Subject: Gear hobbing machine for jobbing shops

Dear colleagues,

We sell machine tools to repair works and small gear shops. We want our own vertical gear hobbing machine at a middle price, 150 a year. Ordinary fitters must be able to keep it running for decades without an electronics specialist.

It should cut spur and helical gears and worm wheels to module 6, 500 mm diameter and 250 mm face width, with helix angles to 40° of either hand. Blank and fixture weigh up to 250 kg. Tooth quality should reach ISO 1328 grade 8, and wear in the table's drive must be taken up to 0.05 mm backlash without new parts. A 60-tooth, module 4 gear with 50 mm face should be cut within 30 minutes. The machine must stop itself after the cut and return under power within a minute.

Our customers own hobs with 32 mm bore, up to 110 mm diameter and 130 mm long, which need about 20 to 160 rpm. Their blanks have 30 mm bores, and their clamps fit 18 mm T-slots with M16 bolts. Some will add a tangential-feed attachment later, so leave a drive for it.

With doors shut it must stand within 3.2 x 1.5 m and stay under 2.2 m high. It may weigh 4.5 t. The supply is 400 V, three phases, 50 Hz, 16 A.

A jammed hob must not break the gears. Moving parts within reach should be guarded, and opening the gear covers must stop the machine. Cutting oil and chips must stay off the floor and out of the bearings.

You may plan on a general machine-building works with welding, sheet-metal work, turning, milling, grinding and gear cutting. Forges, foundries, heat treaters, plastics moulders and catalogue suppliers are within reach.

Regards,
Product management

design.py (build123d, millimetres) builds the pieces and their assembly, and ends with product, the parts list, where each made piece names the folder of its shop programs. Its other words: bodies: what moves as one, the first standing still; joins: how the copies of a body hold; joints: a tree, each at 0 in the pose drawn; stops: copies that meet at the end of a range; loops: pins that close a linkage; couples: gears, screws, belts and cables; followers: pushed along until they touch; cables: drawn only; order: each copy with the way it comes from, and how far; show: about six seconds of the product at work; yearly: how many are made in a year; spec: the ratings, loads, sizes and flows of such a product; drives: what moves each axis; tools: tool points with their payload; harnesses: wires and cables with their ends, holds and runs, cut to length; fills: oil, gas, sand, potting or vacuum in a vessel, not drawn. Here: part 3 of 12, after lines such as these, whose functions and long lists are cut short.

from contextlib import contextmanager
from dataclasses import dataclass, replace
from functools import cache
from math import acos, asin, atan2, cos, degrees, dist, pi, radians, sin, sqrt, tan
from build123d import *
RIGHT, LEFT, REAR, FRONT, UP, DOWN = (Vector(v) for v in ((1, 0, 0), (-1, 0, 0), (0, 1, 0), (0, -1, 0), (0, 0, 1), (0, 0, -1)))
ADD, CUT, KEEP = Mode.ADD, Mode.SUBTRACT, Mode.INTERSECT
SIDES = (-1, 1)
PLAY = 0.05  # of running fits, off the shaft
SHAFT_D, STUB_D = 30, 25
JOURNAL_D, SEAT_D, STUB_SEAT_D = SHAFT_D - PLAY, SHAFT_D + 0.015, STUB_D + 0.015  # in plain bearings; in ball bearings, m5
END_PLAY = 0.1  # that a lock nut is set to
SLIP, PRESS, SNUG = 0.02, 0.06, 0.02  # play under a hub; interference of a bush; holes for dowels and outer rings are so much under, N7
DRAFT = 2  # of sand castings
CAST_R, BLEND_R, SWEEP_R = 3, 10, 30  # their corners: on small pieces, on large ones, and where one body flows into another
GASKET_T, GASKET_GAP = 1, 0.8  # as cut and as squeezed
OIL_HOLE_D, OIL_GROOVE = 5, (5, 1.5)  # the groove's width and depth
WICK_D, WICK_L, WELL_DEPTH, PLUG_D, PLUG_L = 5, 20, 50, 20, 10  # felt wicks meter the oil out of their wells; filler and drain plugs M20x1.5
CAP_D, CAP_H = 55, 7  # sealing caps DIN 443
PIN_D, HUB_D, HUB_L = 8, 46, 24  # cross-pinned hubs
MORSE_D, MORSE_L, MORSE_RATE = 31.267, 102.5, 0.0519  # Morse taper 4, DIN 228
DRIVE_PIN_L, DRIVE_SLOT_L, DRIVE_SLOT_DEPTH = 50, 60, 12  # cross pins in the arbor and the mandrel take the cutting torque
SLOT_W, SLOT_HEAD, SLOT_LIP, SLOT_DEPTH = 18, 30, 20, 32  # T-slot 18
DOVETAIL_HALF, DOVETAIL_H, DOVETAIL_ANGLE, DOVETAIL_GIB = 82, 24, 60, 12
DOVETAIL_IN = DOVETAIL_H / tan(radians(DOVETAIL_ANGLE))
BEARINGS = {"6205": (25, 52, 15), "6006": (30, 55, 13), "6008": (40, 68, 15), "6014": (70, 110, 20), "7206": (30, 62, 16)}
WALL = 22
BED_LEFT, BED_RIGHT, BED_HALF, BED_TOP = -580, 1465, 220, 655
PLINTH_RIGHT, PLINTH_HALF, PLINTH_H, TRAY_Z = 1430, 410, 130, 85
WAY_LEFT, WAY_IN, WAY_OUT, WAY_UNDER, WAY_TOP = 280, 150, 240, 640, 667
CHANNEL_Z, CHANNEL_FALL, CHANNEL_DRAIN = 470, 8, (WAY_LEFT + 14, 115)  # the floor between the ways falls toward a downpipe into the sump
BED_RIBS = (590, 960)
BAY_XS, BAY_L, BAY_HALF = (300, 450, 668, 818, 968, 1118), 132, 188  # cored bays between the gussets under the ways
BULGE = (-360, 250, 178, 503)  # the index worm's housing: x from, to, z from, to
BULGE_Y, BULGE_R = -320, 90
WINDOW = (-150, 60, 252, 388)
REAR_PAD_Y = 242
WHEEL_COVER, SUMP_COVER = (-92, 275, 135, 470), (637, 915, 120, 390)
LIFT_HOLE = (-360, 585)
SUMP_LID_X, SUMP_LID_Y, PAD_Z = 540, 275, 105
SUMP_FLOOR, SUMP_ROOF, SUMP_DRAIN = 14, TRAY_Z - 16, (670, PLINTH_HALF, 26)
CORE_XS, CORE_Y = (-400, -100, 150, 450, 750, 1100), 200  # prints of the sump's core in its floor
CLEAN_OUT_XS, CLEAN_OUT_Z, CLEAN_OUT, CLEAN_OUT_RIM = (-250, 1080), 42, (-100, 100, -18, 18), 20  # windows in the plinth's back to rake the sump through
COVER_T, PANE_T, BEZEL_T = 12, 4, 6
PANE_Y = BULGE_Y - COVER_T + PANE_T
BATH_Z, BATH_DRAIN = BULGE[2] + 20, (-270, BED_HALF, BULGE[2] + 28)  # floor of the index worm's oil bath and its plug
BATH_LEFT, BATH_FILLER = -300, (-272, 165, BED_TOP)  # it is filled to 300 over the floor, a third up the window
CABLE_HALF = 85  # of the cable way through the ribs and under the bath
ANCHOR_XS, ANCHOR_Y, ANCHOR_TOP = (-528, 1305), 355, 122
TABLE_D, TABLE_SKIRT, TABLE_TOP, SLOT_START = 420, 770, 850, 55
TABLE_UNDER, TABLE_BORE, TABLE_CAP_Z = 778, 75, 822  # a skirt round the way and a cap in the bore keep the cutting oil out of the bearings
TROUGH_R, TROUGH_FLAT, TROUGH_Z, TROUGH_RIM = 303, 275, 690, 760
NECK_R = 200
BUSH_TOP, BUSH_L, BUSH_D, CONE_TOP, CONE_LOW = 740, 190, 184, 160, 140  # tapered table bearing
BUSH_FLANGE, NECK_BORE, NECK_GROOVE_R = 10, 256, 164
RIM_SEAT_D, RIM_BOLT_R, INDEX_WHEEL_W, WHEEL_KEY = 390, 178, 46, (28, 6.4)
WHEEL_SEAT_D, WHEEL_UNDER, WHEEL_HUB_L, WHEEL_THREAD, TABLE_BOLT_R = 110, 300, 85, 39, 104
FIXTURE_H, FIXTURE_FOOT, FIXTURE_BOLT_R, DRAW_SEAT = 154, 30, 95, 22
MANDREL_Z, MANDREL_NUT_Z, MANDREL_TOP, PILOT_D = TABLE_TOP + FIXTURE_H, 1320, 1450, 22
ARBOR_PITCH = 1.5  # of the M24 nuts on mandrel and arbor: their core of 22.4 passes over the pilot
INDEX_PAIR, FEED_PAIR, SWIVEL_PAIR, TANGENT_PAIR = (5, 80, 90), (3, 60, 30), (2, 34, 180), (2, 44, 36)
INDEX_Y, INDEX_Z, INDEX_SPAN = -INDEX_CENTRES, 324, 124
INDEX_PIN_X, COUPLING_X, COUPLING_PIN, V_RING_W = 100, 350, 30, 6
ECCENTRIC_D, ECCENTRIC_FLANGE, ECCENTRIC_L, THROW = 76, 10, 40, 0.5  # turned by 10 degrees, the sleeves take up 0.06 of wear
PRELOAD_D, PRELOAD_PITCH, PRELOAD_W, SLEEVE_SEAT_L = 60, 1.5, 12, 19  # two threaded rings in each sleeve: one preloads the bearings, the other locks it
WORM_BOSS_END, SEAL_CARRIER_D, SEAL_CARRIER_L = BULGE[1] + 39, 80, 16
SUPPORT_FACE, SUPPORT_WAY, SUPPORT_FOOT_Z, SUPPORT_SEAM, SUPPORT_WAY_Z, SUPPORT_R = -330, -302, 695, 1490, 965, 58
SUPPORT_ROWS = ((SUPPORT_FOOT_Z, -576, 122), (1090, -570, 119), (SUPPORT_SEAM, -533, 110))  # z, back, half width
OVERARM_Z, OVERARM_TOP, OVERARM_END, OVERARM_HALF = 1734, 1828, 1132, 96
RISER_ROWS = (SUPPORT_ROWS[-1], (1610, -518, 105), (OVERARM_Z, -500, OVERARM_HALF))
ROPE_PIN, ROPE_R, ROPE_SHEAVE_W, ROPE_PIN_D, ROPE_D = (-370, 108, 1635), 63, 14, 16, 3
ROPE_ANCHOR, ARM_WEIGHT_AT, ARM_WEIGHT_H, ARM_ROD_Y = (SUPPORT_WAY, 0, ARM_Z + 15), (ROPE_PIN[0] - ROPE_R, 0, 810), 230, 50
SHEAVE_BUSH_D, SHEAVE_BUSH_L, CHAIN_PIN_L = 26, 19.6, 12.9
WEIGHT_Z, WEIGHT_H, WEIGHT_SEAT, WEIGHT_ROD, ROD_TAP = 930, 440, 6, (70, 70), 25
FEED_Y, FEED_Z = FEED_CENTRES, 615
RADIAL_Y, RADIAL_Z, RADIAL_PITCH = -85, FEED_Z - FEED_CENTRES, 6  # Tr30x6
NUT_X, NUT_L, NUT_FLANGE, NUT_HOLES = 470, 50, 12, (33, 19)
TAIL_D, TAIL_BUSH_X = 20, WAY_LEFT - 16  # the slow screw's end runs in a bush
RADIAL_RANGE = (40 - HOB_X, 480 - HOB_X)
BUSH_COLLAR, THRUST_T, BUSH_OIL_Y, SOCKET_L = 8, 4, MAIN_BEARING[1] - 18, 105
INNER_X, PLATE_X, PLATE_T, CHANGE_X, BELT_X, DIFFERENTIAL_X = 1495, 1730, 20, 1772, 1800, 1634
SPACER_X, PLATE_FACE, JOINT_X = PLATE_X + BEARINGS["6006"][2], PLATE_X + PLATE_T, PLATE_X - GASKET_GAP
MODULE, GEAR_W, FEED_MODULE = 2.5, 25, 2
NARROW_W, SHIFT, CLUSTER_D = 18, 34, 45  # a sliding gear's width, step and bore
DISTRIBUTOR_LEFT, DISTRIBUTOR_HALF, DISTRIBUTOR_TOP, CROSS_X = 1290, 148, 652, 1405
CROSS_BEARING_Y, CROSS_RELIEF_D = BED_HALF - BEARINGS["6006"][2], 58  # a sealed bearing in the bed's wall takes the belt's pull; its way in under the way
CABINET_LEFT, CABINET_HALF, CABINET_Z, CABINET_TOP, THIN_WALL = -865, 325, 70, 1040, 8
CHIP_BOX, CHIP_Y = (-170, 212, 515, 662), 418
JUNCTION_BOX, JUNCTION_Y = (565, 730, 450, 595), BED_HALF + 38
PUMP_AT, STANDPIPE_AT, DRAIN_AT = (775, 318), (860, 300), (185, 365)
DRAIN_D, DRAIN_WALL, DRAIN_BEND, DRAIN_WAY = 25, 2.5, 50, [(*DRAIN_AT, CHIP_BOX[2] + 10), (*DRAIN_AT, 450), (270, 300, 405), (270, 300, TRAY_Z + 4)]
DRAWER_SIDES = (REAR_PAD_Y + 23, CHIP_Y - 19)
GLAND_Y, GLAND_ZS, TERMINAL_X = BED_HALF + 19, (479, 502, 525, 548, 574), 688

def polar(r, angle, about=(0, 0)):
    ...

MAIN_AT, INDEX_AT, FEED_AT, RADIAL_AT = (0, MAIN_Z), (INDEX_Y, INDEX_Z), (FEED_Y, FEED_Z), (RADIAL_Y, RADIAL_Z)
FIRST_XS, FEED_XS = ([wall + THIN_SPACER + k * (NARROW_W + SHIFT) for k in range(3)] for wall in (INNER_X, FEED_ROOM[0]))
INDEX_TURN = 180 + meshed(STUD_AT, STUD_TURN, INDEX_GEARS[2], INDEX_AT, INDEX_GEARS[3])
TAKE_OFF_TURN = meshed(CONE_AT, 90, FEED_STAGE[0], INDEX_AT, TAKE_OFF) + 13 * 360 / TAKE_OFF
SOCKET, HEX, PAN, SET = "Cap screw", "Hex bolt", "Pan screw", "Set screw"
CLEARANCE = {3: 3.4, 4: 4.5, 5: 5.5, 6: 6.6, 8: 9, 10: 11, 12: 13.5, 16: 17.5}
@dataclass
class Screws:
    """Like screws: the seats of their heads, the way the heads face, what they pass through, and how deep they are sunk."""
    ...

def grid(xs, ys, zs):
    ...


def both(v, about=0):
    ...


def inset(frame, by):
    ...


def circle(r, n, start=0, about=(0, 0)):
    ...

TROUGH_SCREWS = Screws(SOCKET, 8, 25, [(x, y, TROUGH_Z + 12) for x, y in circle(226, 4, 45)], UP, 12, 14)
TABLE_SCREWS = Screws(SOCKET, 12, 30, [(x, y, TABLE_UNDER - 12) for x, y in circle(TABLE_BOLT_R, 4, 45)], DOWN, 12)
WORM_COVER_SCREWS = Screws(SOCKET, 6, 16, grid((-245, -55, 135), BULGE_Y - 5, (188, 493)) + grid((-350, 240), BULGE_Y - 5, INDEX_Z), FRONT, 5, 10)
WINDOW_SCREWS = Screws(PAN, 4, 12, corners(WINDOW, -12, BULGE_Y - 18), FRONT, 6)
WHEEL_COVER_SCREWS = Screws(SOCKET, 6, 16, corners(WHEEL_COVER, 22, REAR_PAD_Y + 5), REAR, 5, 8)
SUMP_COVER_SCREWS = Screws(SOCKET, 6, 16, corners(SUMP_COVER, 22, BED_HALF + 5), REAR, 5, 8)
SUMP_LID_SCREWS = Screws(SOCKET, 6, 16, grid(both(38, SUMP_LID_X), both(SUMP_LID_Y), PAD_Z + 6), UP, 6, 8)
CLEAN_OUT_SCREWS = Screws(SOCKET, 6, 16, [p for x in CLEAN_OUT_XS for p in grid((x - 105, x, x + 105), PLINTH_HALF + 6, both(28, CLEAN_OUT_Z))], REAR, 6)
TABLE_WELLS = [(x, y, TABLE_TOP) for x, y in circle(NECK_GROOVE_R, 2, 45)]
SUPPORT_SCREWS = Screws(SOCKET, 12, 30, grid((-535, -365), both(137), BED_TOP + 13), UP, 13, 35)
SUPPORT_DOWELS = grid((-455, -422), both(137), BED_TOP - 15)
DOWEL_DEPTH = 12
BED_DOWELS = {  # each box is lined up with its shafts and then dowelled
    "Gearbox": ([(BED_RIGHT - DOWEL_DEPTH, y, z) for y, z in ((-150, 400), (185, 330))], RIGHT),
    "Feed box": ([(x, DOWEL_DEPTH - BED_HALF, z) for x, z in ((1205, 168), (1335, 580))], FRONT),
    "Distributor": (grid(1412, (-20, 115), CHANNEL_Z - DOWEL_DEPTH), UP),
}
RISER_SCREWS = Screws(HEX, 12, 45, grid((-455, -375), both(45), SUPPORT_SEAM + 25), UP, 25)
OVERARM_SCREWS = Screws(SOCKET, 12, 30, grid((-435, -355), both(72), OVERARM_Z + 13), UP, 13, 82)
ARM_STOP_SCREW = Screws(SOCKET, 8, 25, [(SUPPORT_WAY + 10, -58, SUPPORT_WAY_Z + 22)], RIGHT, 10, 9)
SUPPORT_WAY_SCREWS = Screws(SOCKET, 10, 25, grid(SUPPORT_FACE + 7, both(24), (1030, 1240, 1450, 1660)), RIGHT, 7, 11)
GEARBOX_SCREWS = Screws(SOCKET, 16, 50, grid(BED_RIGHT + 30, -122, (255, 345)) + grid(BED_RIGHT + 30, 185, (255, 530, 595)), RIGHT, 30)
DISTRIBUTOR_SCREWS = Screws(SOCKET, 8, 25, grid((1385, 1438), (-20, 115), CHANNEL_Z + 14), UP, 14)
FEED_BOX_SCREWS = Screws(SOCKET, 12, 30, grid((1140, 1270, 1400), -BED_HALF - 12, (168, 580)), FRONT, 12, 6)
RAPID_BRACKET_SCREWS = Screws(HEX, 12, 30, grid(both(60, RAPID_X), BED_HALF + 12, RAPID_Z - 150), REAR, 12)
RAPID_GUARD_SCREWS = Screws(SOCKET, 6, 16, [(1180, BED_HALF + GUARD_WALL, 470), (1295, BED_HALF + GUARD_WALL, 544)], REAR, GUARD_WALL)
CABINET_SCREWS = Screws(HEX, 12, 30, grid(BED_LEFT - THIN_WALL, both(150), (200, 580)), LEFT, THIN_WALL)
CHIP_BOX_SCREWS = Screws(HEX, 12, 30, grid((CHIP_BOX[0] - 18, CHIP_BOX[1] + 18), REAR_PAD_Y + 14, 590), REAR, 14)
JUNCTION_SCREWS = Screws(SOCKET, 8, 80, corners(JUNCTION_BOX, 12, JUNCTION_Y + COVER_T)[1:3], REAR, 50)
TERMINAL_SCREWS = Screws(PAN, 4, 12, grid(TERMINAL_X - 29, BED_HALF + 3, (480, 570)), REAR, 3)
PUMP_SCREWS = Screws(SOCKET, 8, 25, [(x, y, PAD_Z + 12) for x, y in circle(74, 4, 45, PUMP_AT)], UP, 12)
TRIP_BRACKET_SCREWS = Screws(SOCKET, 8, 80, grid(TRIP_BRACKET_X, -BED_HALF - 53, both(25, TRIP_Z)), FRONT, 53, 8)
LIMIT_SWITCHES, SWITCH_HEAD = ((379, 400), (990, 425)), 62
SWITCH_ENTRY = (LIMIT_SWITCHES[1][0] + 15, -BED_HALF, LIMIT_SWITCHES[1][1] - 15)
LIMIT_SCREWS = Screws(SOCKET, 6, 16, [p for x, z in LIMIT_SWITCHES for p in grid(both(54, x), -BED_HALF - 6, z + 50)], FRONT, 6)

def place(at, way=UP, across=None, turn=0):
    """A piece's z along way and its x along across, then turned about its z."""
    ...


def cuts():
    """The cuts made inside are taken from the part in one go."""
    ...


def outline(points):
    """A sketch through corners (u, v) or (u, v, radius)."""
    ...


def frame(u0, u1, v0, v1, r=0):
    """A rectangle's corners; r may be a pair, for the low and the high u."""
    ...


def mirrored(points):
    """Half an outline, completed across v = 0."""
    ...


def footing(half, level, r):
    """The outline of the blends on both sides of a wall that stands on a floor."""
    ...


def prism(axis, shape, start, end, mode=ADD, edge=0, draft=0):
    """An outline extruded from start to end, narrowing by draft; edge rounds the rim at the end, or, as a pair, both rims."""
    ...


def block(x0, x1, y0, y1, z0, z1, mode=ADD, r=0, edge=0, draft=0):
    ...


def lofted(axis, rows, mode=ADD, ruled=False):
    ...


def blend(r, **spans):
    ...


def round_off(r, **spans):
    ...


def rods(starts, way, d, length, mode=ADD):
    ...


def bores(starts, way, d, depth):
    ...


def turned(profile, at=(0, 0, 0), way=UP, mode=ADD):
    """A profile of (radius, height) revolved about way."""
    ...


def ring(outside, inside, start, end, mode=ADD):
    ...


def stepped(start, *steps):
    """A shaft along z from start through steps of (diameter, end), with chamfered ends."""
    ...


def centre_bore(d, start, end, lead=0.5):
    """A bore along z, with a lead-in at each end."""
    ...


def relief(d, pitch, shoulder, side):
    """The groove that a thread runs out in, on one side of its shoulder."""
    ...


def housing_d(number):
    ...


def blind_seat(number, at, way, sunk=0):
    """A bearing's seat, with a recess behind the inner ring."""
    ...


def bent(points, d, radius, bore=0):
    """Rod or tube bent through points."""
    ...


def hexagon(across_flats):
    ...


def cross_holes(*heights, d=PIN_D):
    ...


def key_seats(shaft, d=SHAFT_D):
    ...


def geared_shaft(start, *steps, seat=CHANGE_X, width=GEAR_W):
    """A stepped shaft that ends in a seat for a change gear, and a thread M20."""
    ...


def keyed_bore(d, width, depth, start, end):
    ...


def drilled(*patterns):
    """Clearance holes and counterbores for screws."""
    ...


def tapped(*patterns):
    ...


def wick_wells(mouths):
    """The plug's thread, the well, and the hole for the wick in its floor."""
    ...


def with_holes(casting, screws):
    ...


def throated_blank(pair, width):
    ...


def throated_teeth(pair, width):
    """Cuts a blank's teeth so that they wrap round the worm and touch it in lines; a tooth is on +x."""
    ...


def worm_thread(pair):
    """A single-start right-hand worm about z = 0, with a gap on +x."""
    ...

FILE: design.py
# ---------------------------------------------------------------- Bed and its covers


def bed_casting():
    inner, bush_under = BED_HALF - WALL, BUSH_TOP - BUSH_L
    with BuildPart() as bed:
        prism("X", [(-BED_HALF, TRAY_Z), (BED_HALF, TRAY_Z), (BED_HALF, BED_TOP, 28), (-BED_HALF, BED_TOP, 28)], WAY_LEFT, BED_LEFT)
        fillet([e for e in bed.faces().sort_by(Axis.X)[0].edges() if e.center().Z > TRAY_Z + 1], 14)
        # Plinth: drip tray above, coolant sump below
        block(BED_LEFT, PLINTH_RIGHT, *both(PLINTH_HALF), 0, TRAY_Z, r=(75, 45))
        with BuildPart():
            block(BED_LEFT, PLINTH_RIGHT, *both(PLINTH_HALF), TRAY_Z, PLINTH_H, r=(75, 45), edge=8)
            block(BED_LEFT + 18, PLINTH_RIGHT - 78, *both(PLINTH_HALF - 18), PLINTH_H, TRAY_Z, CUT, r=(57, 30), edge=BLEND_R, draft=DRAFT)
            prism("Y", [(PLINTH_RIGHT - 62, PLINTH_H), (PLINTH_RIGHT - 8, TRAY_Z), (PLINTH_RIGHT, TRAY_Z), (PLINTH_RIGHT, PLINTH_H)], *both(PLINTH_HALF), CUT)
        block(WAY_LEFT, BED_RIGHT, *both(BED_HALF), TRAY_Z, WAY_UNDER)
        prism("X", footing(BED_HALF, TRAY_Z, 15), BED_LEFT + 16, PLINTH_RIGHT - 70)
        prism("Y", frame(*BULGE, BULGE_R), -BED_HALF, BULGE_Y)  # the worm's housing
        blend(SWEEP_R - 2, x=BULGE[:2], y=-BED_HALF, z=BULGE[2:])
        for side in SIDES:
            block(WAY_LEFT, BED_RIGHT, side * WAY_IN, side * WAY_OUT, WAY_UNDER, WAY_TOP)
            block(*both(57, SUMP_LID_X), side * inner, side * (SUMP_LID_Y + 43), TRAY_Z, PAD_Z, r=20, draft=DRAFT)
            block(1272, 1338, side * PLINTH_HALF, side * (PLINTH_HALF - 36), 0, 24, CUT)  # for a pinch bar
        for at in grid(ANCHOR_XS, both(ANCHOR_Y), 0):
            turned([(0, TRAY_Z), (28, TRAY_Z), (26, ANCHOR_TOP, 4), (0, ANCHOR_TOP)], at)
        rods((*PUMP_AT, TRAY_Z), UP, 176, PAD_Z - TRAY_Z)
        block(630, 680, BED_HALF, 370, TRAY_Z, PAD_Z, edge=6)
        prism("X", [(-inner, TRAY_Z - 15), (-inner, 192), (-250, 192, 30), (-310, 120, 20), (-310, TRAY_Z - 15)], 298, 448, edge=(12, 12))
        prism("X", [(-inner, TRAY_Z - 15), (-inner, 170), (-370, TRAY_Z - 15)], 256, 272, edge=(6, 6))
        # Pad over the index wheel behind, table neck on top
        prism("Z", [(-255, inner), (-255, BED_HALF), (-235, BED_HALF, 40), (-205, REAR_PAD_Y, 30), (250, REAR_PAD_Y, 20), (270, BED_HALF), (270, inner)], 545, 627)
        prism("Z", [(-190, inner), (-190, BED_HALF), (-165, BED_HALF, 60), (-125, REAR_PAD_Y, 40), (290, REAR_PAD_Y, 30), (320, BED_HALF, 40), (340, BED_HALF), (340, inner)], TRAY_Z, 545)
        turned([(0, BED_TOP - 30), (216, BED_TOP - 30), (216, TROUGH_Z - 22, 4), (238, TROUGH_Z - 14, 6), (238, TROUGH_Z), (NECK_R, TROUGH_Z), (NECK_R, TABLE_UNDER), (0, TABLE_UNDER)])
        blend(7, x=both(BED_HALF - 3), y=both(BED_HALF - 3), z=(BED_TOP - 28, BED_TOP))
        block(BED_LEFT + 6, SUPPORT_FACE + 8, *both(156), BED_TOP - 20, BED_TOP, r=20)
        # Cored rooms: a dry one under the support column, the oil bath with the cable way under it, three under the ways, and the sump
        with BuildPart(mode=CUT):
            block(BED_LEFT + WALL, BATH_LEFT - WALL, *both(inner), TRAY_Z + 5, BED_TOP - 30, r=20, edge=(10, 10))
            block(BATH_LEFT, WAY_LEFT - WALL, *both(inner), TRAY_Z + 5, BATH_Z - 16, r=20, edge=(10, 10))
            block(BATH_LEFT, WAY_LEFT - WALL, *both(inner), BATH_Z, BED_TOP - WALL, r=20, edge=BLEND_R)
            turned([(0, BED_TOP - 30), (NECK_R - 18, BED_TOP - 30), (NECK_R - 22, TROUGH_Z + 14, 16), (0, TROUGH_Z + 14)])
            prism("Y", frame(*inset(BULGE, 20), BULGE_R - 20), -BED_HALF, BULGE_Y)
            prism("Y", frame(BATH_LEFT, *inset(BULGE, 20)[1:], BULGE_R - 20), -inner + 25, -BED_HALF)  # the worm's housing opens into the bath alone
            rods((0, 0, WHEEL_UNDER - 10), UP, 472, 150)
            bores((0, 0, bush_under), UP, BUSH_D + 2 * WALL, BUSH_L)
            block(BATH_LEFT, WAY_LEFT, -9, 9, bush_under + 10, BUSH_TOP, CUT)
            block(-9, 9, *both(inner), bush_under + 10, BUSH_TOP, CUT)
            prism("Y", frame(LIFT_HOLE[0] - 40, -310, LIFT_HOLE[1] - 40, BED_TOP, (30, 0)), *both(inner), CUT)
            for side in SIDES:
                prism("X", [(BULGE_Y, BULGE[2]), (INDEX_Y + 50, BULGE[2]), (INDEX_Y + 50, INDEX_Z + 50, 49), (BULGE_Y, INDEX_Z + 50)], side * (INDEX_SPAN + ECCENTRIC_FLANGE), side * (INDEX_SPAN + ECCENTRIC_L), CUT)
        walls = (WAY_LEFT - 9, *BED_RIBS, BED_RIGHT - 21)
        with cuts():
            for a, b in zip(walls, walls[1:]):
                block(a + 9, b - 9, *both(inner), TRAY_Z + 18, CHANNEL_Z - WALL, CUT, r=20, edge=(8, 8))
        rods((*CHANNEL_DRAIN, TRAY_Z), UP, 44, CHANNEL_Z - TRAY_Z)
        for a, b in ((ANCHOR_XS[0] + 28, 0), (18, BED_RIBS[0] - 9), (BED_RIBS[0] + 9, 1250)):
            block(a, b, *both(PLINTH_HALF - WALL), SUMP_FLOOR, SUMP_ROOF, CUT, r=50, edge=(8, 8))
        for y, half in ((-SUMP_LID_Y, 50), (0, 130), (SUMP_LID_Y, 50)):
            block(-20, BED_RIBS[0] + 20, *both(half, y), SUMP_FLOOR, SUMP_ROOF, CUT)
        with cuts():
            bores(grid(CORE_XS, both(CORE_Y), 0), UP, CAP_D - 10, SUMP_FLOOR)
            for x in CLEAN_OUT_XS:
                prism("Y", Pos(x, CLEAN_OUT_Z) * outline(frame(*CLEAN_OUT, 12)), PLINTH_HALF - WALL - 5, PLINTH_HALF, CUT)
        with cuts():
            block(1275, PLINTH_RIGHT - WALL, *both(ANCHOR_Y - 40), 0, TRAY_Z - WALL, CUT, r=30, edge=10, draft=DRAFT)
            for a, b in ((BED_LEFT, BED_LEFT + 2 * WALL), (BED_RIBS[0] - WALL, BED_RIGHT)):
                prism("X", frame(*both(CABLE_HALF), 170, 390, 50), a, b, CUT)
            prism("X", frame(*both(CABLE_HALF), TRAY_Z + 28, BATH_Z - 28, 25), -340, WAY_LEFT + WALL, CUT)
            prism("X", [(-WAY_IN, WAY_TOP), (-WAY_IN, CHANNEL_Z, BLEND_R), (WAY_IN, CHANNEL_Z, BLEND_R), (WAY_IN, WAY_TOP)], WAY_LEFT, DISTRIBUTOR_LEFT - 20, CUT)
            block(DISTRIBUTOR_LEFT - 20, BED_RIGHT, *both(WAY_IN), CHANNEL_Z, WAY_TOP, CUT)
        with cuts():
            prism("Y", [(WAY_LEFT, CHANNEL_Z), (WAY_LEFT, CHANNEL_Z - CHANNEL_FALL), (WAY_LEFT + 50, CHANNEL_Z - CHANNEL_FALL), (DISTRIBUTOR_LEFT - 30, CHANNEL_Z)], *both(WAY_IN - 15), CUT)
            for x in BAY_XS:
                prism("Y", frame(x, x + BAY_L, CHANNEL_Z + 16, WAY_UNDER - 8, 20), *both(BAY_HALF), CUT, edge=(12, 12))
        for x, side in ((NUT_X + RADIAL_RANGE[0], -1), (NUT_X + NUT_L + RADIAL_RANGE[1], 1)):
            block(x, x + side * 35, -inner, RADIAL_Y - 35, RADIAL_Z + 45, RADIAL_Z + 85)  # the column's stops
        with cuts():
            prism("Y", frame(*inset(WHEEL_COVER, 36)[:2], BATH_Z + 12, WHEEL_COVER[3] - 36, 30), inner - 5, REAR_PAD_Y, CUT)
            prism("Y", frame(*inset(SUMP_COVER, 36), 30), inner, BED_HALF, CUT)
            prism("X", [(inner - 30, CHANNEL_Z - 40), (inner, CHANNEL_Z - 40), (inner, 490), (BED_HALF, 490), (BED_HALF, 550), (inner - 30, 550)], 605, 645, CUT)
            bores((LIFT_HOLE[0], -BED_HALF, LIFT_HOLE[1]), REAR, 50, 2 * BED_HALF)
            bores(grid(SUMP_LID_X, both(SUMP_LID_Y), PAD_Z), DOWN, 50, 50)
            bores((*PUMP_AT, PAD_Z), DOWN, 104, 60)
            bores((*PUMP_AT, PAD_Z), UP, 172, 40)
            bores([(*DRAIN_WAY[-1][:2], TRAY_Z), (373, -345, TRAY_Z)], DOWN, 32, 20)
        turned([(0, BULGE[1] - 10), (48, BULGE[1] - 10), (48, WORM_BOSS_END, 6), (0, WORM_BOSS_END)], (0, *INDEX_AT), RIGHT)
    return bed.part

def make_bed():
    width, depth = OIL_GROOVE
    with BuildPart() as bed:
        add(bed_casting())
        with cuts():
            # The table's seats; oil from the table's wicks fills the ring groove, overflows to the tapered bush, and drips into the bath
            bores((0, 0, TABLE_UNDER), DOWN, BUSH_D, 230)
            bores((0, 0, TABLE_UNDER), DOWN, NECK_BORE, TABLE_UNDER - BUSH_TOP + BUSH_FLANGE)
            ring(2 * (NECK_GROOVE_R + width), 2 * (NECK_GROOVE_R - width), TABLE_UNDER - depth, TABLE_UNDER, CUT)
            block(-NECK_GROOVE_R, 0, *both(width / 2), TABLE_UNDER - depth / 3, TABLE_UNDER, CUT)
            bores(BATH_FILLER, DOWN, PLUG_D, WALL + 2)
            # The index worm's line
            bores((-INDEX_SPAN - ECCENTRIC_L, INDEX_Y, INDEX_Z - THROW), RIGHT, ECCENTRIC_D, 2 * (INDEX_SPAN + ECCENTRIC_L))
            bores((WORM_BOSS_END, *INDEX_AT), LEFT, SEAL_CARRIER_D, 70)
            bores(grid(both(INDEX_SPAN + (ECCENTRIC_FLANGE + ECCENTRIC_L) / 2), BULGE_Y, INDEX_Z - THROW), REAR, 8, 25)
            bores(BATH_DRAIN, FRONT, 12, WALL + 2)
        with cuts():
            for at in (MAIN_AT, FEED_AT):
                blind_seat("6205", (WAY_LEFT, *at), LEFT)
            bores((WAY_LEFT, *RADIAL_AT), LEFT, SHEAVE_BUSH_D, WAY_LEFT - TAIL_BUSH_X)
            bores((*CHANNEL_DRAIN, CHANNEL_Z), DOWN, 20, CHANNEL_Z - SUMP_ROOF)
            bores(grid(CORE_XS, both(CORE_Y), 0), UP, CAP_D, SUMP_FLOOR)
            bores(SUMP_DRAIN, FRONT, PLUG_D, WALL + 10)
            bores((CROSS_X, WAY_IN, FEED_Z), REAR, BEARINGS["6006"][1] - 10, BED_HALF - WAY_IN)
            bores((CROSS_X, CROSS_BEARING_Y, FEED_Z), REAR, housing_d("6006"), BED_HALF - CROSS_BEARING_Y)
            bores((CROSS_X, BED_HALF, FEED_Z), REAR, CROSS_RELIEF_D, WAY_OUT - BED_HALF)
            bores((LIMIT_SWITCHES[0][0] + 172, -BED_HALF, LIMIT_SWITCHES[0][1] + 18), REAR, 28, WALL + 4)
            bores(SWITCH_ENTRY, REAR, 16, WALL + 4)
            bores(SUPPORT_DOWELS, UP, 12 - SNUG, 15)
            for seats, way in BED_DOWELS.values():
                bores(seats, way, 12 - SNUG, DOWEL_DEPTH)
            bores(grid(ARM_WEIGHT_AT[0], both(ARM_ROD_Y), BED_TOP), DOWN, 12, ROD_TAP)
            bores(grid(ANCHOR_XS, both(ANCHOR_Y), 0), UP, 22, ANCHOR_TOP)
            tapped(TROUGH_SCREWS, WORM_COVER_SCREWS, WHEEL_COVER_SCREWS, SUMP_COVER_SCREWS, SUMP_LID_SCREWS, SUPPORT_SCREWS, GEARBOX_SCREWS, DISTRIBUTOR_SCREWS, FEED_BOX_SCREWS)
            tapped(RAPID_BRACKET_SCREWS, RAPID_GUARD_SCREWS, CABINET_SCREWS, CHIP_BOX_SCREWS, JUNCTION_SCREWS, TERMINAL_SCREWS, PUMP_SCREWS, TRIP_BRACKET_SCREWS, LIMIT_SCREWS, CLEAN_OUT_SCREWS)
    return bed.part


def gasket(outside, inside, middle, screws=None, axis="Y"):
    with BuildPart() as sheet:
        prism(axis, outside, *both(GASKET_T / 2, middle))
        prism(axis, inside, *both(GASKET_T / 2, middle), CUT)
        if screws:
            bores(list(screws.seats), -screws.way, CLEARANCE[screws.d], screws.length)
    return sheet.part


def make_worm_gasket():
    return gasket(frame(*BULGE, BULGE_R), frame(*inset(BULGE, 20), BULGE_R - 20), BULGE_Y - GASKET_GAP / 2, WORM_COVER_SCREWS)


def make_wheel_gasket():
    return gasket(frame(*WHEEL_COVER, 40), frame(*inset(WHEEL_COVER, 36), 30), REAR_PAD_Y + GASKET_GAP / 2, WHEEL_COVER_SCREWS)


def make_window_gasket():
    return gasket(frame(*inset(WINDOW, -6), 8), frame(*WINDOW, 8), PANE_Y + GASKET_GAP / 2)


def worm_cover_casting():
    inside, outside = BULGE_Y - GASKET_GAP, BULGE_Y - COVER_T
    with BuildPart() as cover:
        prism("Y", frame(*BULGE, BULGE_R), inside, outside, edge=5, draft=DRAFT)
        prism("Y", frame(-322, -216, 226, 418, 14), outside, outside - 3, edge=2, draft=DRAFT)
        prism("Y", frame(*WINDOW, 8), outside, inside, CUT, draft=DRAFT)
    return cover.part


def make_worm_cover():
    with BuildPart() as cover:
        add(worm_cover_casting())
        prism("Y", frame(*inset(WINDOW, -6.2), 8), PANE_Y + GASKET_GAP, BULGE_Y - COVER_T, CUT)
        drilled(WORM_COVER_SCREWS)
        bores(list(WINDOW_SCREWS.seats), REAR, WINDOW_SCREWS.d, BEZEL_T + 7)
    return cover.part


def make_window():
    with BuildPart() as pane:
        prism("Y", frame(*inset(WINDOW, -6), 8), PANE_Y, PANE_Y - PANE_T)
    return pane.part


def window_frame_casting():
    inside = BULGE_Y - COVER_T
    with BuildPart() as bezel:
        prism("Y", frame(*inset(WINDOW, -24), 16), inside, inside - BEZEL_T, edge=3, draft=DRAFT)
        prism("Y", frame(*WINDOW, 8), inside - BEZEL_T, inside, CUT, draft=DRAFT)
    return bezel.part


def make_window_frame():
    return with_holes(window_frame_casting(), WINDOW_SCREWS)


def wheel_cover_casting():
    with BuildPart() as cover:
        prism("Y", frame(*WHEEL_COVER, 40), REAR_PAD_Y + GASKET_GAP, REAR_PAD_Y + COVER_T, edge=6, draft=DRAFT)
    return cover.part


def make_wheel_cover():
    return with_holes(wheel_cover_casting(), WHEEL_COVER_SCREWS)


def bed_cover_casting():
    with BuildPart() as cover:
        prism("Y", frame(*SUMP_COVER, 40), BED_HALF, BED_HALF + COVER_T, edge=6, draft=DRAFT)
    return cover.part


def make_bed_cover():
    return with_holes(bed_cover_casting(), SUMP_COVER_SCREWS)


def sump_lid_casting():
    with BuildPart() as lid:
        block(-54, 54, -40, 40, 0, 13, r=20, edge=5, draft=DRAFT)
    return lid.part


def make_sump_lid():
    return with_holes(sump_lid_casting(), Screws(SOCKET, 6, 16, grid(both(38), 0, 6), UP, 6, 8))


def make_sump_cover():
    """It is bedded in sealing compound on a milled face."""
    with BuildPart() as plate:
        prism("Y", frame(*inset(CLEAN_OUT, -CLEAN_OUT_RIM), 12), 0, CLEAN_OUT_SCREWS.grip)
        drilled(replace(CLEAN_OUT_SCREWS, seats=[(x - CLEAN_OUT_XS[0], y - PLINTH_HALF, z - CLEAN_OUT_Z) for x, y, z in CLEAN_OUT_SCREWS.seats if x < 0]))
    return plate.part


def junction_rim(start, end):
    with BuildPart() as rim:
        prism("Y", frame(*JUNCTION_BOX, 10), start, end)
        with BuildPart(mode=CUT):
            prism("Y", frame(*inset(JUNCTION_BOX, 6), 4), start, end)
            bores([(x, start, z) for x, _, z in JUNCTION_SCREWS.seats], REAR, 22, end - start)
    return rim.part


def junction_box_casting():
    return junction_rim(BED_HALF + GASKET_GAP, JUNCTION_Y - GASKET_GAP)


def make_junction_gasket():
    with BuildPart() as sheet:
        add(junction_rim(*both(GASKET_T / 2)))
        bores([(x, -GASKET_T, z) for x, _, z in JUNCTION_SCREWS.seats], REAR, CLEARANCE[JUNCTION_SCREWS.d], 2 * GASKET_T)
    return sheet.part


def make_junction_box():
    with BuildPart() as box:
        add(junction_box_casting())
        bores(grid(JUNCTION_BOX[1], GLAND_Y, GLAND_ZS), LEFT, 20, 10)
        bores((JUNCTION_BOX[1], GLAND_Y, GLAND_ZS[-1]), LEFT, 25, 10)
        drilled(JUNCTION_SCREWS)
    return box.part


def junction_lid_casting():
    with BuildPart() as lid:
        prism("Y", frame(*JUNCTION_BOX, 10), JUNCTION_Y, JUNCTION_Y + COVER_T, edge=6, draft=DRAFT)
    return lid.part


def make_junction_lid():
    with BuildPart() as lid:
        add(junction_lid_casting())
        drilled(JUNCTION_SCREWS)
    return lid.part


def make_terminal_block():
    with BuildPart() as terminals:
        block(TERMINAL_X - 22, TERMINAL_X, BED_HALF, BED_HALF + 33, GLAND_ZS[0] - 10, GLAND_ZS[-1] + 10)
        block(TERMINAL_X - 36, TERMINAL_X, BED_HALF, BED_HALF + 3, GLAND_ZS[0] - 10, GLAND_ZS[-1] + 10)
        drilled(TERMINAL_SCREWS)
    return terminals.part


def make_gland(d, conduit_d):
    with BuildPart() as gland:
        ring(d, conduit_d, -6, 18)
        prism("Z", hexagon(d + 2), 0, 6)
        Hole(conduit_d / 2)
    return gland.part


def make_cable_clip(d):
    with BuildPart() as clip:
        rods((-6, 0, 1 + d / 2), RIGHT, d + 2, 12)
        block(-6, 6, 0, 19, 0, 2)
        bores((-6, 0, 1 + d / 2), RIGHT, d, 12)
        bores((0, 13, 0), UP, CLEARANCE[6], 2)
    return clip.part


def make_hose_tail():
    with BuildPart() as tail:
        prism("Z", hexagon(27), -14, 6)
        stepped(4, (16, 24))
        Hole(4)
        bores((0, 0, 0), DOWN, 21, 14)
    return tail.part


def make_socket(d):
    with BuildPart() as socket:
        stepped(-THIN_WALL, (d, 14))
        prism("Z", hexagon(d + 4), 0, 4)
    return socket.part


def make_hose_nipple():
    with BuildPart() as nipple:
        stepped(-10, (14, 2), (12, 18))
        prism("Z", hexagon(19), 0, 7)
        Hole(3.5)
    return nipple.part


def chip_box_casting():
    x0, x1, z0, z1 = CHIP_BOX
    with BuildPart() as box:
        prism("Y", frame(*CHIP_BOX, 22), REAR_PAD_Y, CHIP_Y, edge=16, draft=DRAFT / 2)
        prism("Y", frame(x0 - 36, x1 + 36, 568, 612, 21), REAR_PAD_Y, REAR_PAD_Y + 14, draft=DRAFT)
        blend(4)
        with cuts():
            prism("X", frame(REAR_PAD_Y + 22, CHIP_Y - 18, z0 + 16, z1 - 20, 4), x0, x1 - 52, CUT)
            prism("X", frame(REAR_PAD_Y + 32, CHIP_Y - 28, z0 + 11, z1 - 20, 4), x0 + 10, x1 - 10, CUT, CAST_R)
            block(-100, 128, 280, 362, z1 - 30, z1, CUT, r=6)
            block(-107, 135, 273, 369, z1 - 10, z1, CUT, r=6)
    return box.part


def make_chip_box():
    with BuildPart() as box:
        add(chip_box_casting())
        bores((*DRAIN_AT, CHIP_BOX[2]), UP, DRAIN_D, 12)
        drilled(CHIP_BOX_SCREWS)
    return box.part


def make_chip_screen():
    with BuildPart() as screen:
        block(-119.5, 119.5, -46.5, 46.5, 0, 1.5, r=6)
        with GridLocations(11, 11, 20, 7):
            Hole(3.5)
    return screen.part


def shell_pull(at, way, r):
    """A cast half-round finger grip, open below."""
    with BuildPart(mode=Mode.PRIVATE) as grip:
        turned([(0, 0), (r, 0), (r - 6, 18, 12), (0, 18)])
        turned([(0, 0), (r - 6, 0), (r - 10, 13, 8), (0, 13)], mode=CUT)
        block(-r, 0, -r, r, 0, 18, CUT)
    add(place(at, way, UP) * grip.part)


def chip_drawer_casting():
    x0, x1, z0, z1 = CHIP_BOX
    y0, y1 = DRAWER_SIDES
    with BuildPart() as drawer:
        prism("X", frame(y0, y1, z0 + 16, z1 - 30, 5), x0, x1 - 52)
        block(x0 + 6, x1 - 58, y0 + 5, y1 - 5, z1 - 30, z0 + 22, CUT, r=8, edge=4, draft=DRAFT / 2)
        shell_pull((x0, (y0 + y1) / 2, z0 + 52), LEFT, 44)
    return drawer.part


def make_chip_drawer():
    with BuildPart() as drawer:
        add(chip_drawer_casting())
        bores(grid(range(-120, 140, 40), both(30, sum(DRAWER_SIDES) / 2), CHIP_BOX[2]), UP, 6, 25)
    return drawer.part


def make_drain_pipe():
    with BuildPart() as pipe:
        bent(DRAIN_WAY, DRAIN_D, DRAIN_BEND, DRAIN_D - 2 * DRAIN_WALL)
    return pipe.part


# ---------------------------------------------------------------- Table and index drive


def trough_casting():
    spout = (-96, 46, 348)
    with BuildPart() as trough:
        turned([(NECK_R + 0.1, TROUGH_Z), (240, TROUGH_Z), (TROUGH_R, TROUGH_Z + 25, 30), (TROUGH_R, TROUGH_RIM, 4), (NECK_R + 0.1, TROUGH_RIM)])
        block(TROUGH_FLAT, TROUGH_R, *both(TROUGH_R), TROUGH_Z, TROUGH_RIM, CUT)
        prism("X", [(245, TROUGH_Z), (spout[2], TROUGH_Z - 8), (spout[2], TROUGH_RIM - 12, 20), (290, TROUGH_RIM - 1), (245, TROUGH_RIM - 1)], *spout[:2])
        with BuildPart(mode=CUT):
            turned([(216, TROUGH_RIM), (216, TROUGH_Z + 22, 2.5), (262, TROUGH_Z + 22, 40), (TROUGH_R - 10, TROUGH_Z + 34, 22), (TROUGH_R - 10, TROUGH_RIM)])
            block(TROUGH_FLAT - 10, TROUGH_R, *both(TROUGH_R), TROUGH_Z, TROUGH_RIM, CUT)
            prism("X", [(235, TROUGH_Z + 23), (spout[2], TROUGH_Z), (spout[2], TROUGH_RIM), (235, TROUGH_RIM)], spout[0] + 9, spout[1] - 9)
        turned([(NECK_R + 0.1, TROUGH_RIM), (216, TROUGH_RIM), (216, TABLE_SKIRT - 6), (NECK_R + 5, TABLE_SKIRT - 1), (NECK_R + 0.1, TABLE_SKIRT - 1)])
    return trough.part


def make_trough():
    return with_holes(trough_casting(), TROUGH_SCREWS)


def cone_r(below):
    """The table bearing's radius so far below its top."""
    return (CONE_TOP - (CONE_TOP - CONE_LOW) * below / BUSH_L) / 2


def make_table_bush():
    seat, (width, depth) = (BUSH_D + 1.5 * PRESS) / 2, OIL_GROOVE
    with BuildPart() as cone:
        turned([(CONE_LOW / 2, -BUSH_L), (seat - 1, -BUSH_L), (seat, 3 - BUSH_L), (seat, -BUSH_FLANGE), (104, -BUSH_FLANGE), (104, 0), (CONE_TOP / 2 + 3, 0), (cone_r(3), -3)])
        for below in (BUSH_L / 3, 2 * BUSH_L / 3):
            bores((0, 0, -below), DOWN, 2 * (cone_r(below) + depth), width)
    return cone.part


def t_slot(face, way=-1, middle=0):
    """The section of a T-slot 18 as (across, depth)."""
    half = [(SLOT_W / 2, 0), (SLOT_W / 2, SLOT_LIP), (SLOT_HEAD / 2 + 0.5, SLOT_LIP), (SLOT_HEAD / 2 + 0.5, SLOT_DEPTH)]
    return [(middle + u, face + way * v) for u, v in half + [(-u, v) for u, v in reversed(half)]]


def make_table():
    with BuildPart() as table:
        stepped(TABLE_SKIRT, (TABLE_D, TABLE_TOP))
        turned([(0, TABLE_CAP_Z), (TABLE_BORE / 2, TABLE_CAP_Z), (TABLE_BORE / 2, TABLE_TOP - 1), (TABLE_BORE / 2 + 1, TABLE_TOP), (0, TABLE_TOP)], mode=CUT)
        with cuts():
            bores((0, 0, TABLE_SKIRT), UP, 2 * NECK_R + 4, TABLE_UNDER - TABLE_SKIRT)
            bores((0, 0, TABLE_UNDER), UP, 120, 9)
            bores((0, 0, TABLE_UNDER), UP, CAP_D, TABLE_CAP_Z - TABLE_UNDER)
            wick_wells(TABLE_WELLS)
        for axis in "XY":
            for side in SIDES:
                prism(axis, t_slot(TABLE_TOP), side * SLOT_START, side * TABLE_D / 2, CUT)
        tapped(TABLE_SCREWS)
    return table.part


def make_table_spindle():
    end, shoulder, low = WHEEL_UNDER - WHEEL_THREAD, WHEEL_UNDER + WHEEL_HUB_L, BUSH_TOP - BUSH_L
    with BuildPart() as spindle:
        turned([(32, end), (48, end), (50, end + 2), (50, WHEEL_UNDER + 2), ((WHEEL_SEAT_D - PLAY) / 2, WHEEL_UNDER + 2), ((WHEEL_SEAT_D - PLAY) / 2, shoulder), (63, shoulder), (63, low - 47), (65, low - 45), (65, low + 2),
                (cone_r(BUSH_L - 2) - PLAY / 2, low + 2), ((CONE_TOP - PLAY) / 2, BUSH_TOP), ((CONE_TOP - PLAY) / 2, BUSH_TOP + 4), (124, BUSH_TOP + 4), (124, TABLE_UNDER), (60 - PLAY / 2, TABLE_UNDER), (60 - PLAY / 2, TABLE_UNDER + 8), (32, TABLE_UNDER + 8)])
        relief(100, 2, WHEEL_UNDER + 2, -1)
        relief(130, 2, low + 2, -1)
        prism("Y", frame(-14, 14, WHEEL_UNDER + 8, WHEEL_UNDER + 78, 14), 10 - WHEEL_SEAT_D / 2, -WHEEL_SEAT_D / 2, CUT)
        ring(2 * TABLE_BOLT_R + 22, 2 * TABLE_BOLT_R - 22, BUSH_TOP, TABLE_UNDER - TABLE_SCREWS.grip, CUT)
        drilled(TABLE_SCREWS)
    return spindle.part


def make_wheel_centre():
    z0, z1, rim = WHEEL_UNDER - INDEX_Z, WHEEL_UNDER + WHEEL_HUB_L - INDEX_Z, (RIM_SEAT_D - 4 * PLAY) / 2  # the rim is clocked true, then dowelled
    with BuildPart() as centre:
        turned([(0, z0), (rim, z0), (rim, -1), (rim - 1, 0), (85, 0, 15), (80, z1), (0, z1)])
        keyed_bore(WHEEL_SEAT_D, *WHEEL_KEY, z0, z1)
        centre_bore(WHEEL_SEAT_D, z0, z1, 1)
        bores([(x, y, 0) for x, y in circle(RIM_BOLT_R, 6, 30)], DOWN, 10, -z0)
        bores([(x, y, 0) for x, y in circle(RIM_BOLT_R, 2)], DOWN, 12 - SNUG, -z0)
    return centre.part


def make_index_wheel():
    with BuildPart() as wheel:
        throated_blank(INDEX_PAIR, INDEX_WHEEL_W)
        Hole(162)
        with cuts():
            bores((0, 0, 0), DOWN, RIM_SEAT_D, INDEX_WHEEL_W / 2)
            bores([(x, y, 0) for x, y in circle(RIM_BOLT_R, 2)], UP, 12, INDEX_WHEEL_W / 2)
            drilled(Screws(SOCKET, 10, 25, [(x, y, 12) for x, y in circle(RIM_BOLT_R, 6, 30)], UP, 12, 11))
        throated_teeth(INDEX_PAIR, INDEX_WHEEL_W)
    return wheel.part


def make_eccentric_sleeve():
    """Carries a bearing of the index worm; a tommy bar turns it to set the backlash."""
    with BuildPart() as sleeve:
        stepped(0, (96, ECCENTRIC_FLANGE), (ECCENTRIC_D - SLIP, ECCENTRIC_L))
        with cuts():
            bores((THROW, 0, 0), UP, BEARINGS["7206"][1] + SLIP, SLEEVE_SEAT_L)
            bores((0, 0, 0), UP, PRELOAD_D, ECCENTRIC_L)
            for x, y in circle(48, 4):
                bores((x, y, ECCENTRIC_FLANGE / 2), (-x, -y, 0), 5.5, 8)
    return sleeve.part


def make_preload_ring():
    """It is turned by a pin spanner, and bears on the outer ring alone."""
    with BuildPart() as nut:
        stepped(0, (PRELOAD_D - 2, 2 * PRELOAD_PITCH), (PRELOAD_D, PRELOAD_W))
        centre_bore(SHAFT_D + 4, 0, PRELOAD_W)
        bores((0, 0, 0), UP, PRELOAD_D - 9, 1)
        bores([(x, y, 0) for x, y in circle(22, 4)], UP, 5, PRELOAD_W)
    return nut.part


def make_seal_carrier():
    """A V-ring on the worm's shaft runs on its inner face, wherever the eccentric sleeves set the shaft."""
    with BuildPart() as carrier:
        stepped(0, (SEAL_CARRIER_D + PRESS, SEAL_CARRIER_L))
        Hole(SHAFT_D / 2 + 2 * THROW)
    return carrier.part


def make_index_worm():
    with BuildPart() as worm:
        add(worm_thread(INDEX_PAIR))
        stepped(-INDEX_SPAN, (40, 6 - INDEX_SPAN), (50, INDEX_SPAN - 6), (40, INDEX_SPAN))
        centre_bore(SEAT_D + SLIP, *both(INDEX_SPAN))  # it slides over the bearings' seats
        cross_holes(INDEX_PIN_X)
    return worm.part


def make_worm_shaft():
    with BuildPart() as shaft:
        stepped(-INDEX_SPAN - 20, (SEAT_D, INDEX_SPAN + 18), (SHAFT_D - SLIP, COUPLING_X - 1))
        cross_holes(INDEX_PIN_X)
        cross_holes(COUPLING_X - COUPLING_PIN, d=PIN_D - SNUG)
    return shaft.part


def make_coupling():
    """It floats on crossed pins, like an Oldham coupling, so that the worm can be set off the index shaft's line."""
    with BuildPart() as sleeve:
        stepped(-58, (45, 58))
        Hole(SHAFT_D / 2 + 2 * THROW)
        for z, way in ((-COUPLING_PIN, RIGHT), (COUPLING_PIN, REAR)):
            bores(UP * z - way * 30, way, PIN_D + SLIP, 60)
    return sleeve.part


def make_index_shaft():
    pin_way = Vector(polar(1, TAKE_OFF_TURN - INDEX_TURN))
    with BuildPart() as shaft:
        geared_shaft(COUPLING_X + 1, (SHAFT_D - SLIP, COUPLING_X + 58), (36 - PLAY, PLATE_X), (SEAT_D, SPACER_X), seat=CHANGE_X + GEAR_W)
        key_seats("Index shaft")
        bores((0, -20, COUPLING_X + COUPLING_PIN), REAR, PIN_D - SNUG, 40)
        bores(UP * (FEED_XS[0] + NARROW_W + HUB_L / 2) - pin_way * 20, pin_way, PIN_D, 40)
    return shaft.part


def morse_taper(mouth, length=MORSE_L, way=-1):
    return [(0, mouth), (MORSE_D / 2, mouth), ((MORSE_D - MORSE_RATE * length) / 2, mouth + way * length), (0, mouth + way * length)]


def driving_slot(mouth, way=-1):
    block(*both(DRIVE_SLOT_L / 2), *both((PIN_D + PLAY) / 2), mouth, mouth + way * DRIVE_SLOT_DEPTH, CUT, r=3.5)


def make_fixture():
    with BuildPart() as fixture:
        turned([(0, -8), ((TABLE_BORE - PLAY) / 2, -8), ((TABLE_BORE - PLAY) / 2, 0), (120, 0), (120, FIXTURE_FOOT, 5), (50, FIXTURE_FOOT, 10), (41, FIXTURE_H - 24, 8), (64, FIXTURE_H - 24), (64, FIXTURE_H), (0, FIXTURE_H)])
        turned(morse_taper(FIXTURE_H, SOCKET_L), mode=CUT)
        driving_slot(FIXTURE_H)
        drilled(Screws(SOCKET, 16, 50, [(0, 0, DRAW_SEAT)], DOWN, 28, 42))
        with BuildSketch() as slots:
            with PolarLocations(FIXTURE_BOLT_R + 20, 4):
                SlotCenterToCenter(40, SLOT_W)
        extrude(amount=FIXTURE_FOOT, mode=CUT)
    return fixture.part


def make_mandrel():
    with BuildPart() as mandrel:
        stepped(-2, (30 - SLIP, MANDREL_NUT_Z - MANDREL_Z), (24, MANDREL_NUT_Z - MANDREL_Z + 32), (PILOT_D - PLAY, MANDREL_TOP - MANDREL_Z))
        relief(24, ARBOR_PITCH, MANDREL_NUT_Z - MANDREL_Z, 1)
        turned(morse_taper(0))
        cross_holes(-DRIVE_SLOT_DEPTH / 2, d=PIN_D - SNUG)
        bores((0, 0, -MORSE_L), UP, 16, 32)
    return mandrel.part


def make_collar_nut():
    """M24x1.5, like DIN 6331 but low."""
    with BuildPart() as nut:
        rods((0, 0, 0), UP, 45, 6)
        prism("Z", hexagon(36), 6, 27)
        Hole(12)
    return nut.part


# ---------------------------------------------------------------- Support column and overarm


def support_rows(rows, wall=0):
    return [(z, frame(back + wall, SUPPORT_FACE - 1.5 * wall, *both(half - wall), (SUPPORT_R - wall, 8))) for z, back, half in rows]


def make_support_way():
    """One ground strip across the seam of column and riser."""
    root, top = SUPPORT_WAY - DOVETAIL_H, OVERARM_Z - DOVETAIL_H
    with BuildPart() as way:
        prism("Z", mirrored([(SUPPORT_FACE, DOVETAIL_HALF - DOVETAIL_IN), (root, DOVETAIL_HALF - DOVETAIL_IN), (SUPPORT_WAY, DOVETAIL_HALF, 1)]), SUPPORT_WAY_Z, top)
        block(SUPPORT_FACE, root - 2 * PLAY, -90, 90, SUPPORT_WAY_Z, top)
        block(SUPPORT_WAY - 10, SUPPORT_WAY, -38, 38, SUPPORT_WAY_Z, top, CUT)
        prism("X", frame(*both(ROPE_SHEAVE_W / 2 + 2), *both(ROPE_R - 1, ROPE_PIN[2]), 7), SUPPORT_FACE, SUPPORT_WAY, CUT)  # the rope's sheave reaches into the channel
        drilled(SUPPORT_WAY_SCREWS)
        tapped(ARM_STOP_SCREW)
    return way.part


def support_column_casting():
    with BuildPart() as column:
        lofted("Z", support_rows(SUPPORT_ROWS))
        block(BED_LEFT - 40, SUPPORT_FACE + 40, *both(154), BED_TOP, SUPPORT_FOOT_Z + 1, edge=BLEND_R)
        blend(BLEND_R, z=SUPPORT_FOOT_Z + 1)
        block(BED_LEFT + 2, SUPPORT_FACE + 6, *both(155), BED_TOP, SUPPORT_SEAM, KEEP, r=22)
        with BuildPart(mode=CUT):
            lofted("Z", support_rows(SUPPORT_ROWS, 16))
            block(BED_LEFT, 0, *both(150), SUPPORT_SEAM - 30, SUPPORT_SEAM, CUT)
            round_off(6, z=SUPPORT_SEAM - 30)
            block(-545, -365, -95, 95, BED_TOP, SUPPORT_FOOT_Z + 5, r=26)
        bores((-415, 0, SUPPORT_SEAM), DOWN, 70, 32)
    return column.part

def make_support_column():
    with BuildPart() as column:
        add(support_column_casting())
        with cuts():
            bores(SUPPORT_DOWELS, UP, 12, 65)
            drilled(SUPPORT_SCREWS)
            tapped(RISER_SCREWS, SUPPORT_WAY_SCREWS)
            bores(grid(ARM_WEIGHT_AT[0], both(ARM_ROD_Y), SUPPORT_SEAM), DOWN, 17.5, 30)  # they steady the weight's rods
    return column.part


def riser_casting():
    with BuildPart() as riser:
        lofted("Z", support_rows(RISER_ROWS))
        for side in SIDES:
            turned([(0, -18), (11, -18), (11, 0, 2), (0, 0)], (ROPE_PIN[0], side * ROPE_PIN[1], ROPE_PIN[2]), REAR * side)
        block(-475, -355, -59, 59, SUPPORT_SEAM + 40, OVERARM_Z, CUT, r=14)
        block(-485, -355, -80, 80, SUPPORT_SEAM + 25, OVERARM_Z - 40, CUT, r=(42, 14), edge=(8, 8))
        bores((-415, 0, SUPPORT_SEAM), UP, 70, 25)
        low, high = both(ROPE_R + 6, ROPE_PIN[2])
        prism("Y", [(-484, low), (SUPPORT_FACE, low), (SUPPORT_FACE, high), (-348, high), (-348, OVERARM_Z), (-484, OVERARM_Z)], *both(ROPE_SHEAVE_W / 2 + 4), CUT)  # the sheave's room
    return riser.part


def make_riser():
    with BuildPart() as riser:
        add(riser_casting())
        bores(ROPE_PIN, FRONT, ROPE_PIN_D, 2 * ROPE_PIN[1])
        bores(grid(ARM_WEIGHT_AT[0], both(ARM_ROD_Y), SUPPORT_SEAM), UP, 17.5, RISER_SCREWS.grip)
        drilled(RISER_SCREWS)
        tapped(OVERARM_SCREWS, SUPPORT_WAY_SCREWS)
    return riser.part


def make_rope_sheave():
    half = ROPE_SHEAVE_W / 2
    with BuildPart() as sheave:
        turned(mirrored([(0, half), (ROPE_R + 3, half), (ROPE_R + 3, 3), (ROPE_R - 2, 2)]))
        centre_bore(ROPE_PIN_D, -half, half)
    return sheave.part


def make_rope_pin():
    """Its z runs from the sheave's middle to the boss."""
    with BuildPart() as pin:
        stepped(-ROPE_PIN[1], (ROPE_PIN_D - PLAY, 82), (ROPE_PIN_D + PRESS / 2, ROPE_PIN[1]))
        for side in SIDES:
            ring(ROPE_PIN_D + 1, 12, side * (ROPE_SHEAVE_W / 2 + END_PLAY), side * (ROPE_SHEAVE_W / 2 + END_PLAY + 1.4), CUT)  # for E-clips
    return pin.part


def make_arm_weight():
    with BuildPart() as weight:
        block(-65, 65, -75, 75, 0, ARM_WEIGHT_H)
        bores(grid(0, both(ARM_ROD_Y), 0), UP, 17, ARM_WEIGHT_H)
        bores((0, 0, ARM_WEIGHT_H), DOWN, 10, 24)
    return weight.part


def dovetail_seat():
    """A dovetail groove with room for its gib in front, as (y, height over the dovetail's root)."""
    return [(DOVETAIL_HALF - DOVETAIL_IN + PLAY, 0), (DOVETAIL_HALF + PLAY, DOVETAIL_H), *gib_section()[2:]]


def gib_section():
    neck, edge = DOVETAIL_IN - DOVETAIL_HALF, -DOVETAIL_HALF
    return [(neck, 0), (edge, DOVETAIL_H), (edge - DOVETAIL_GIB, DOVETAIL_H), (neck - DOVETAIL_GIB, 0)]


def overarm_casting():
    left = RISER_ROWS[-1][1]
    with BuildPart() as arm:
        lofted("Z", [(z, frame(left + lean, OVERARM_END - lean / 2, *both(OVERARM_HALF - lean / 7), (SUPPORT_R, 24))) for z, lean in ((OVERARM_Z, 0), (OVERARM_TOP, 14))], ruled=True)
        fillet(arm.faces().sort_by(Axis.Z)[-1].edges(), 20)
        prism("X", [(y, OVERARM_Z - h, r) for h, y, r in mirrored([(0, DOVETAIL_HALF - DOVETAIL_IN, 0), (DOVETAIL_H, DOVETAIL_HALF, 1)])], SUPPORT_WAY + 2, OVERARM_END - 4)
        for a, b in ((-468, -340), (-260, 180), (196, 636), (652, 1095)):
            block(a, b, -52, 52, OVERARM_Z - DOVETAIL_H, OVERARM_TOP - 16, CUT, r=20, edge=14, draft=DRAFT)
    return arm.part


def make_overarm():
    return with_holes(overarm_casting(), OVERARM_SCREWS)
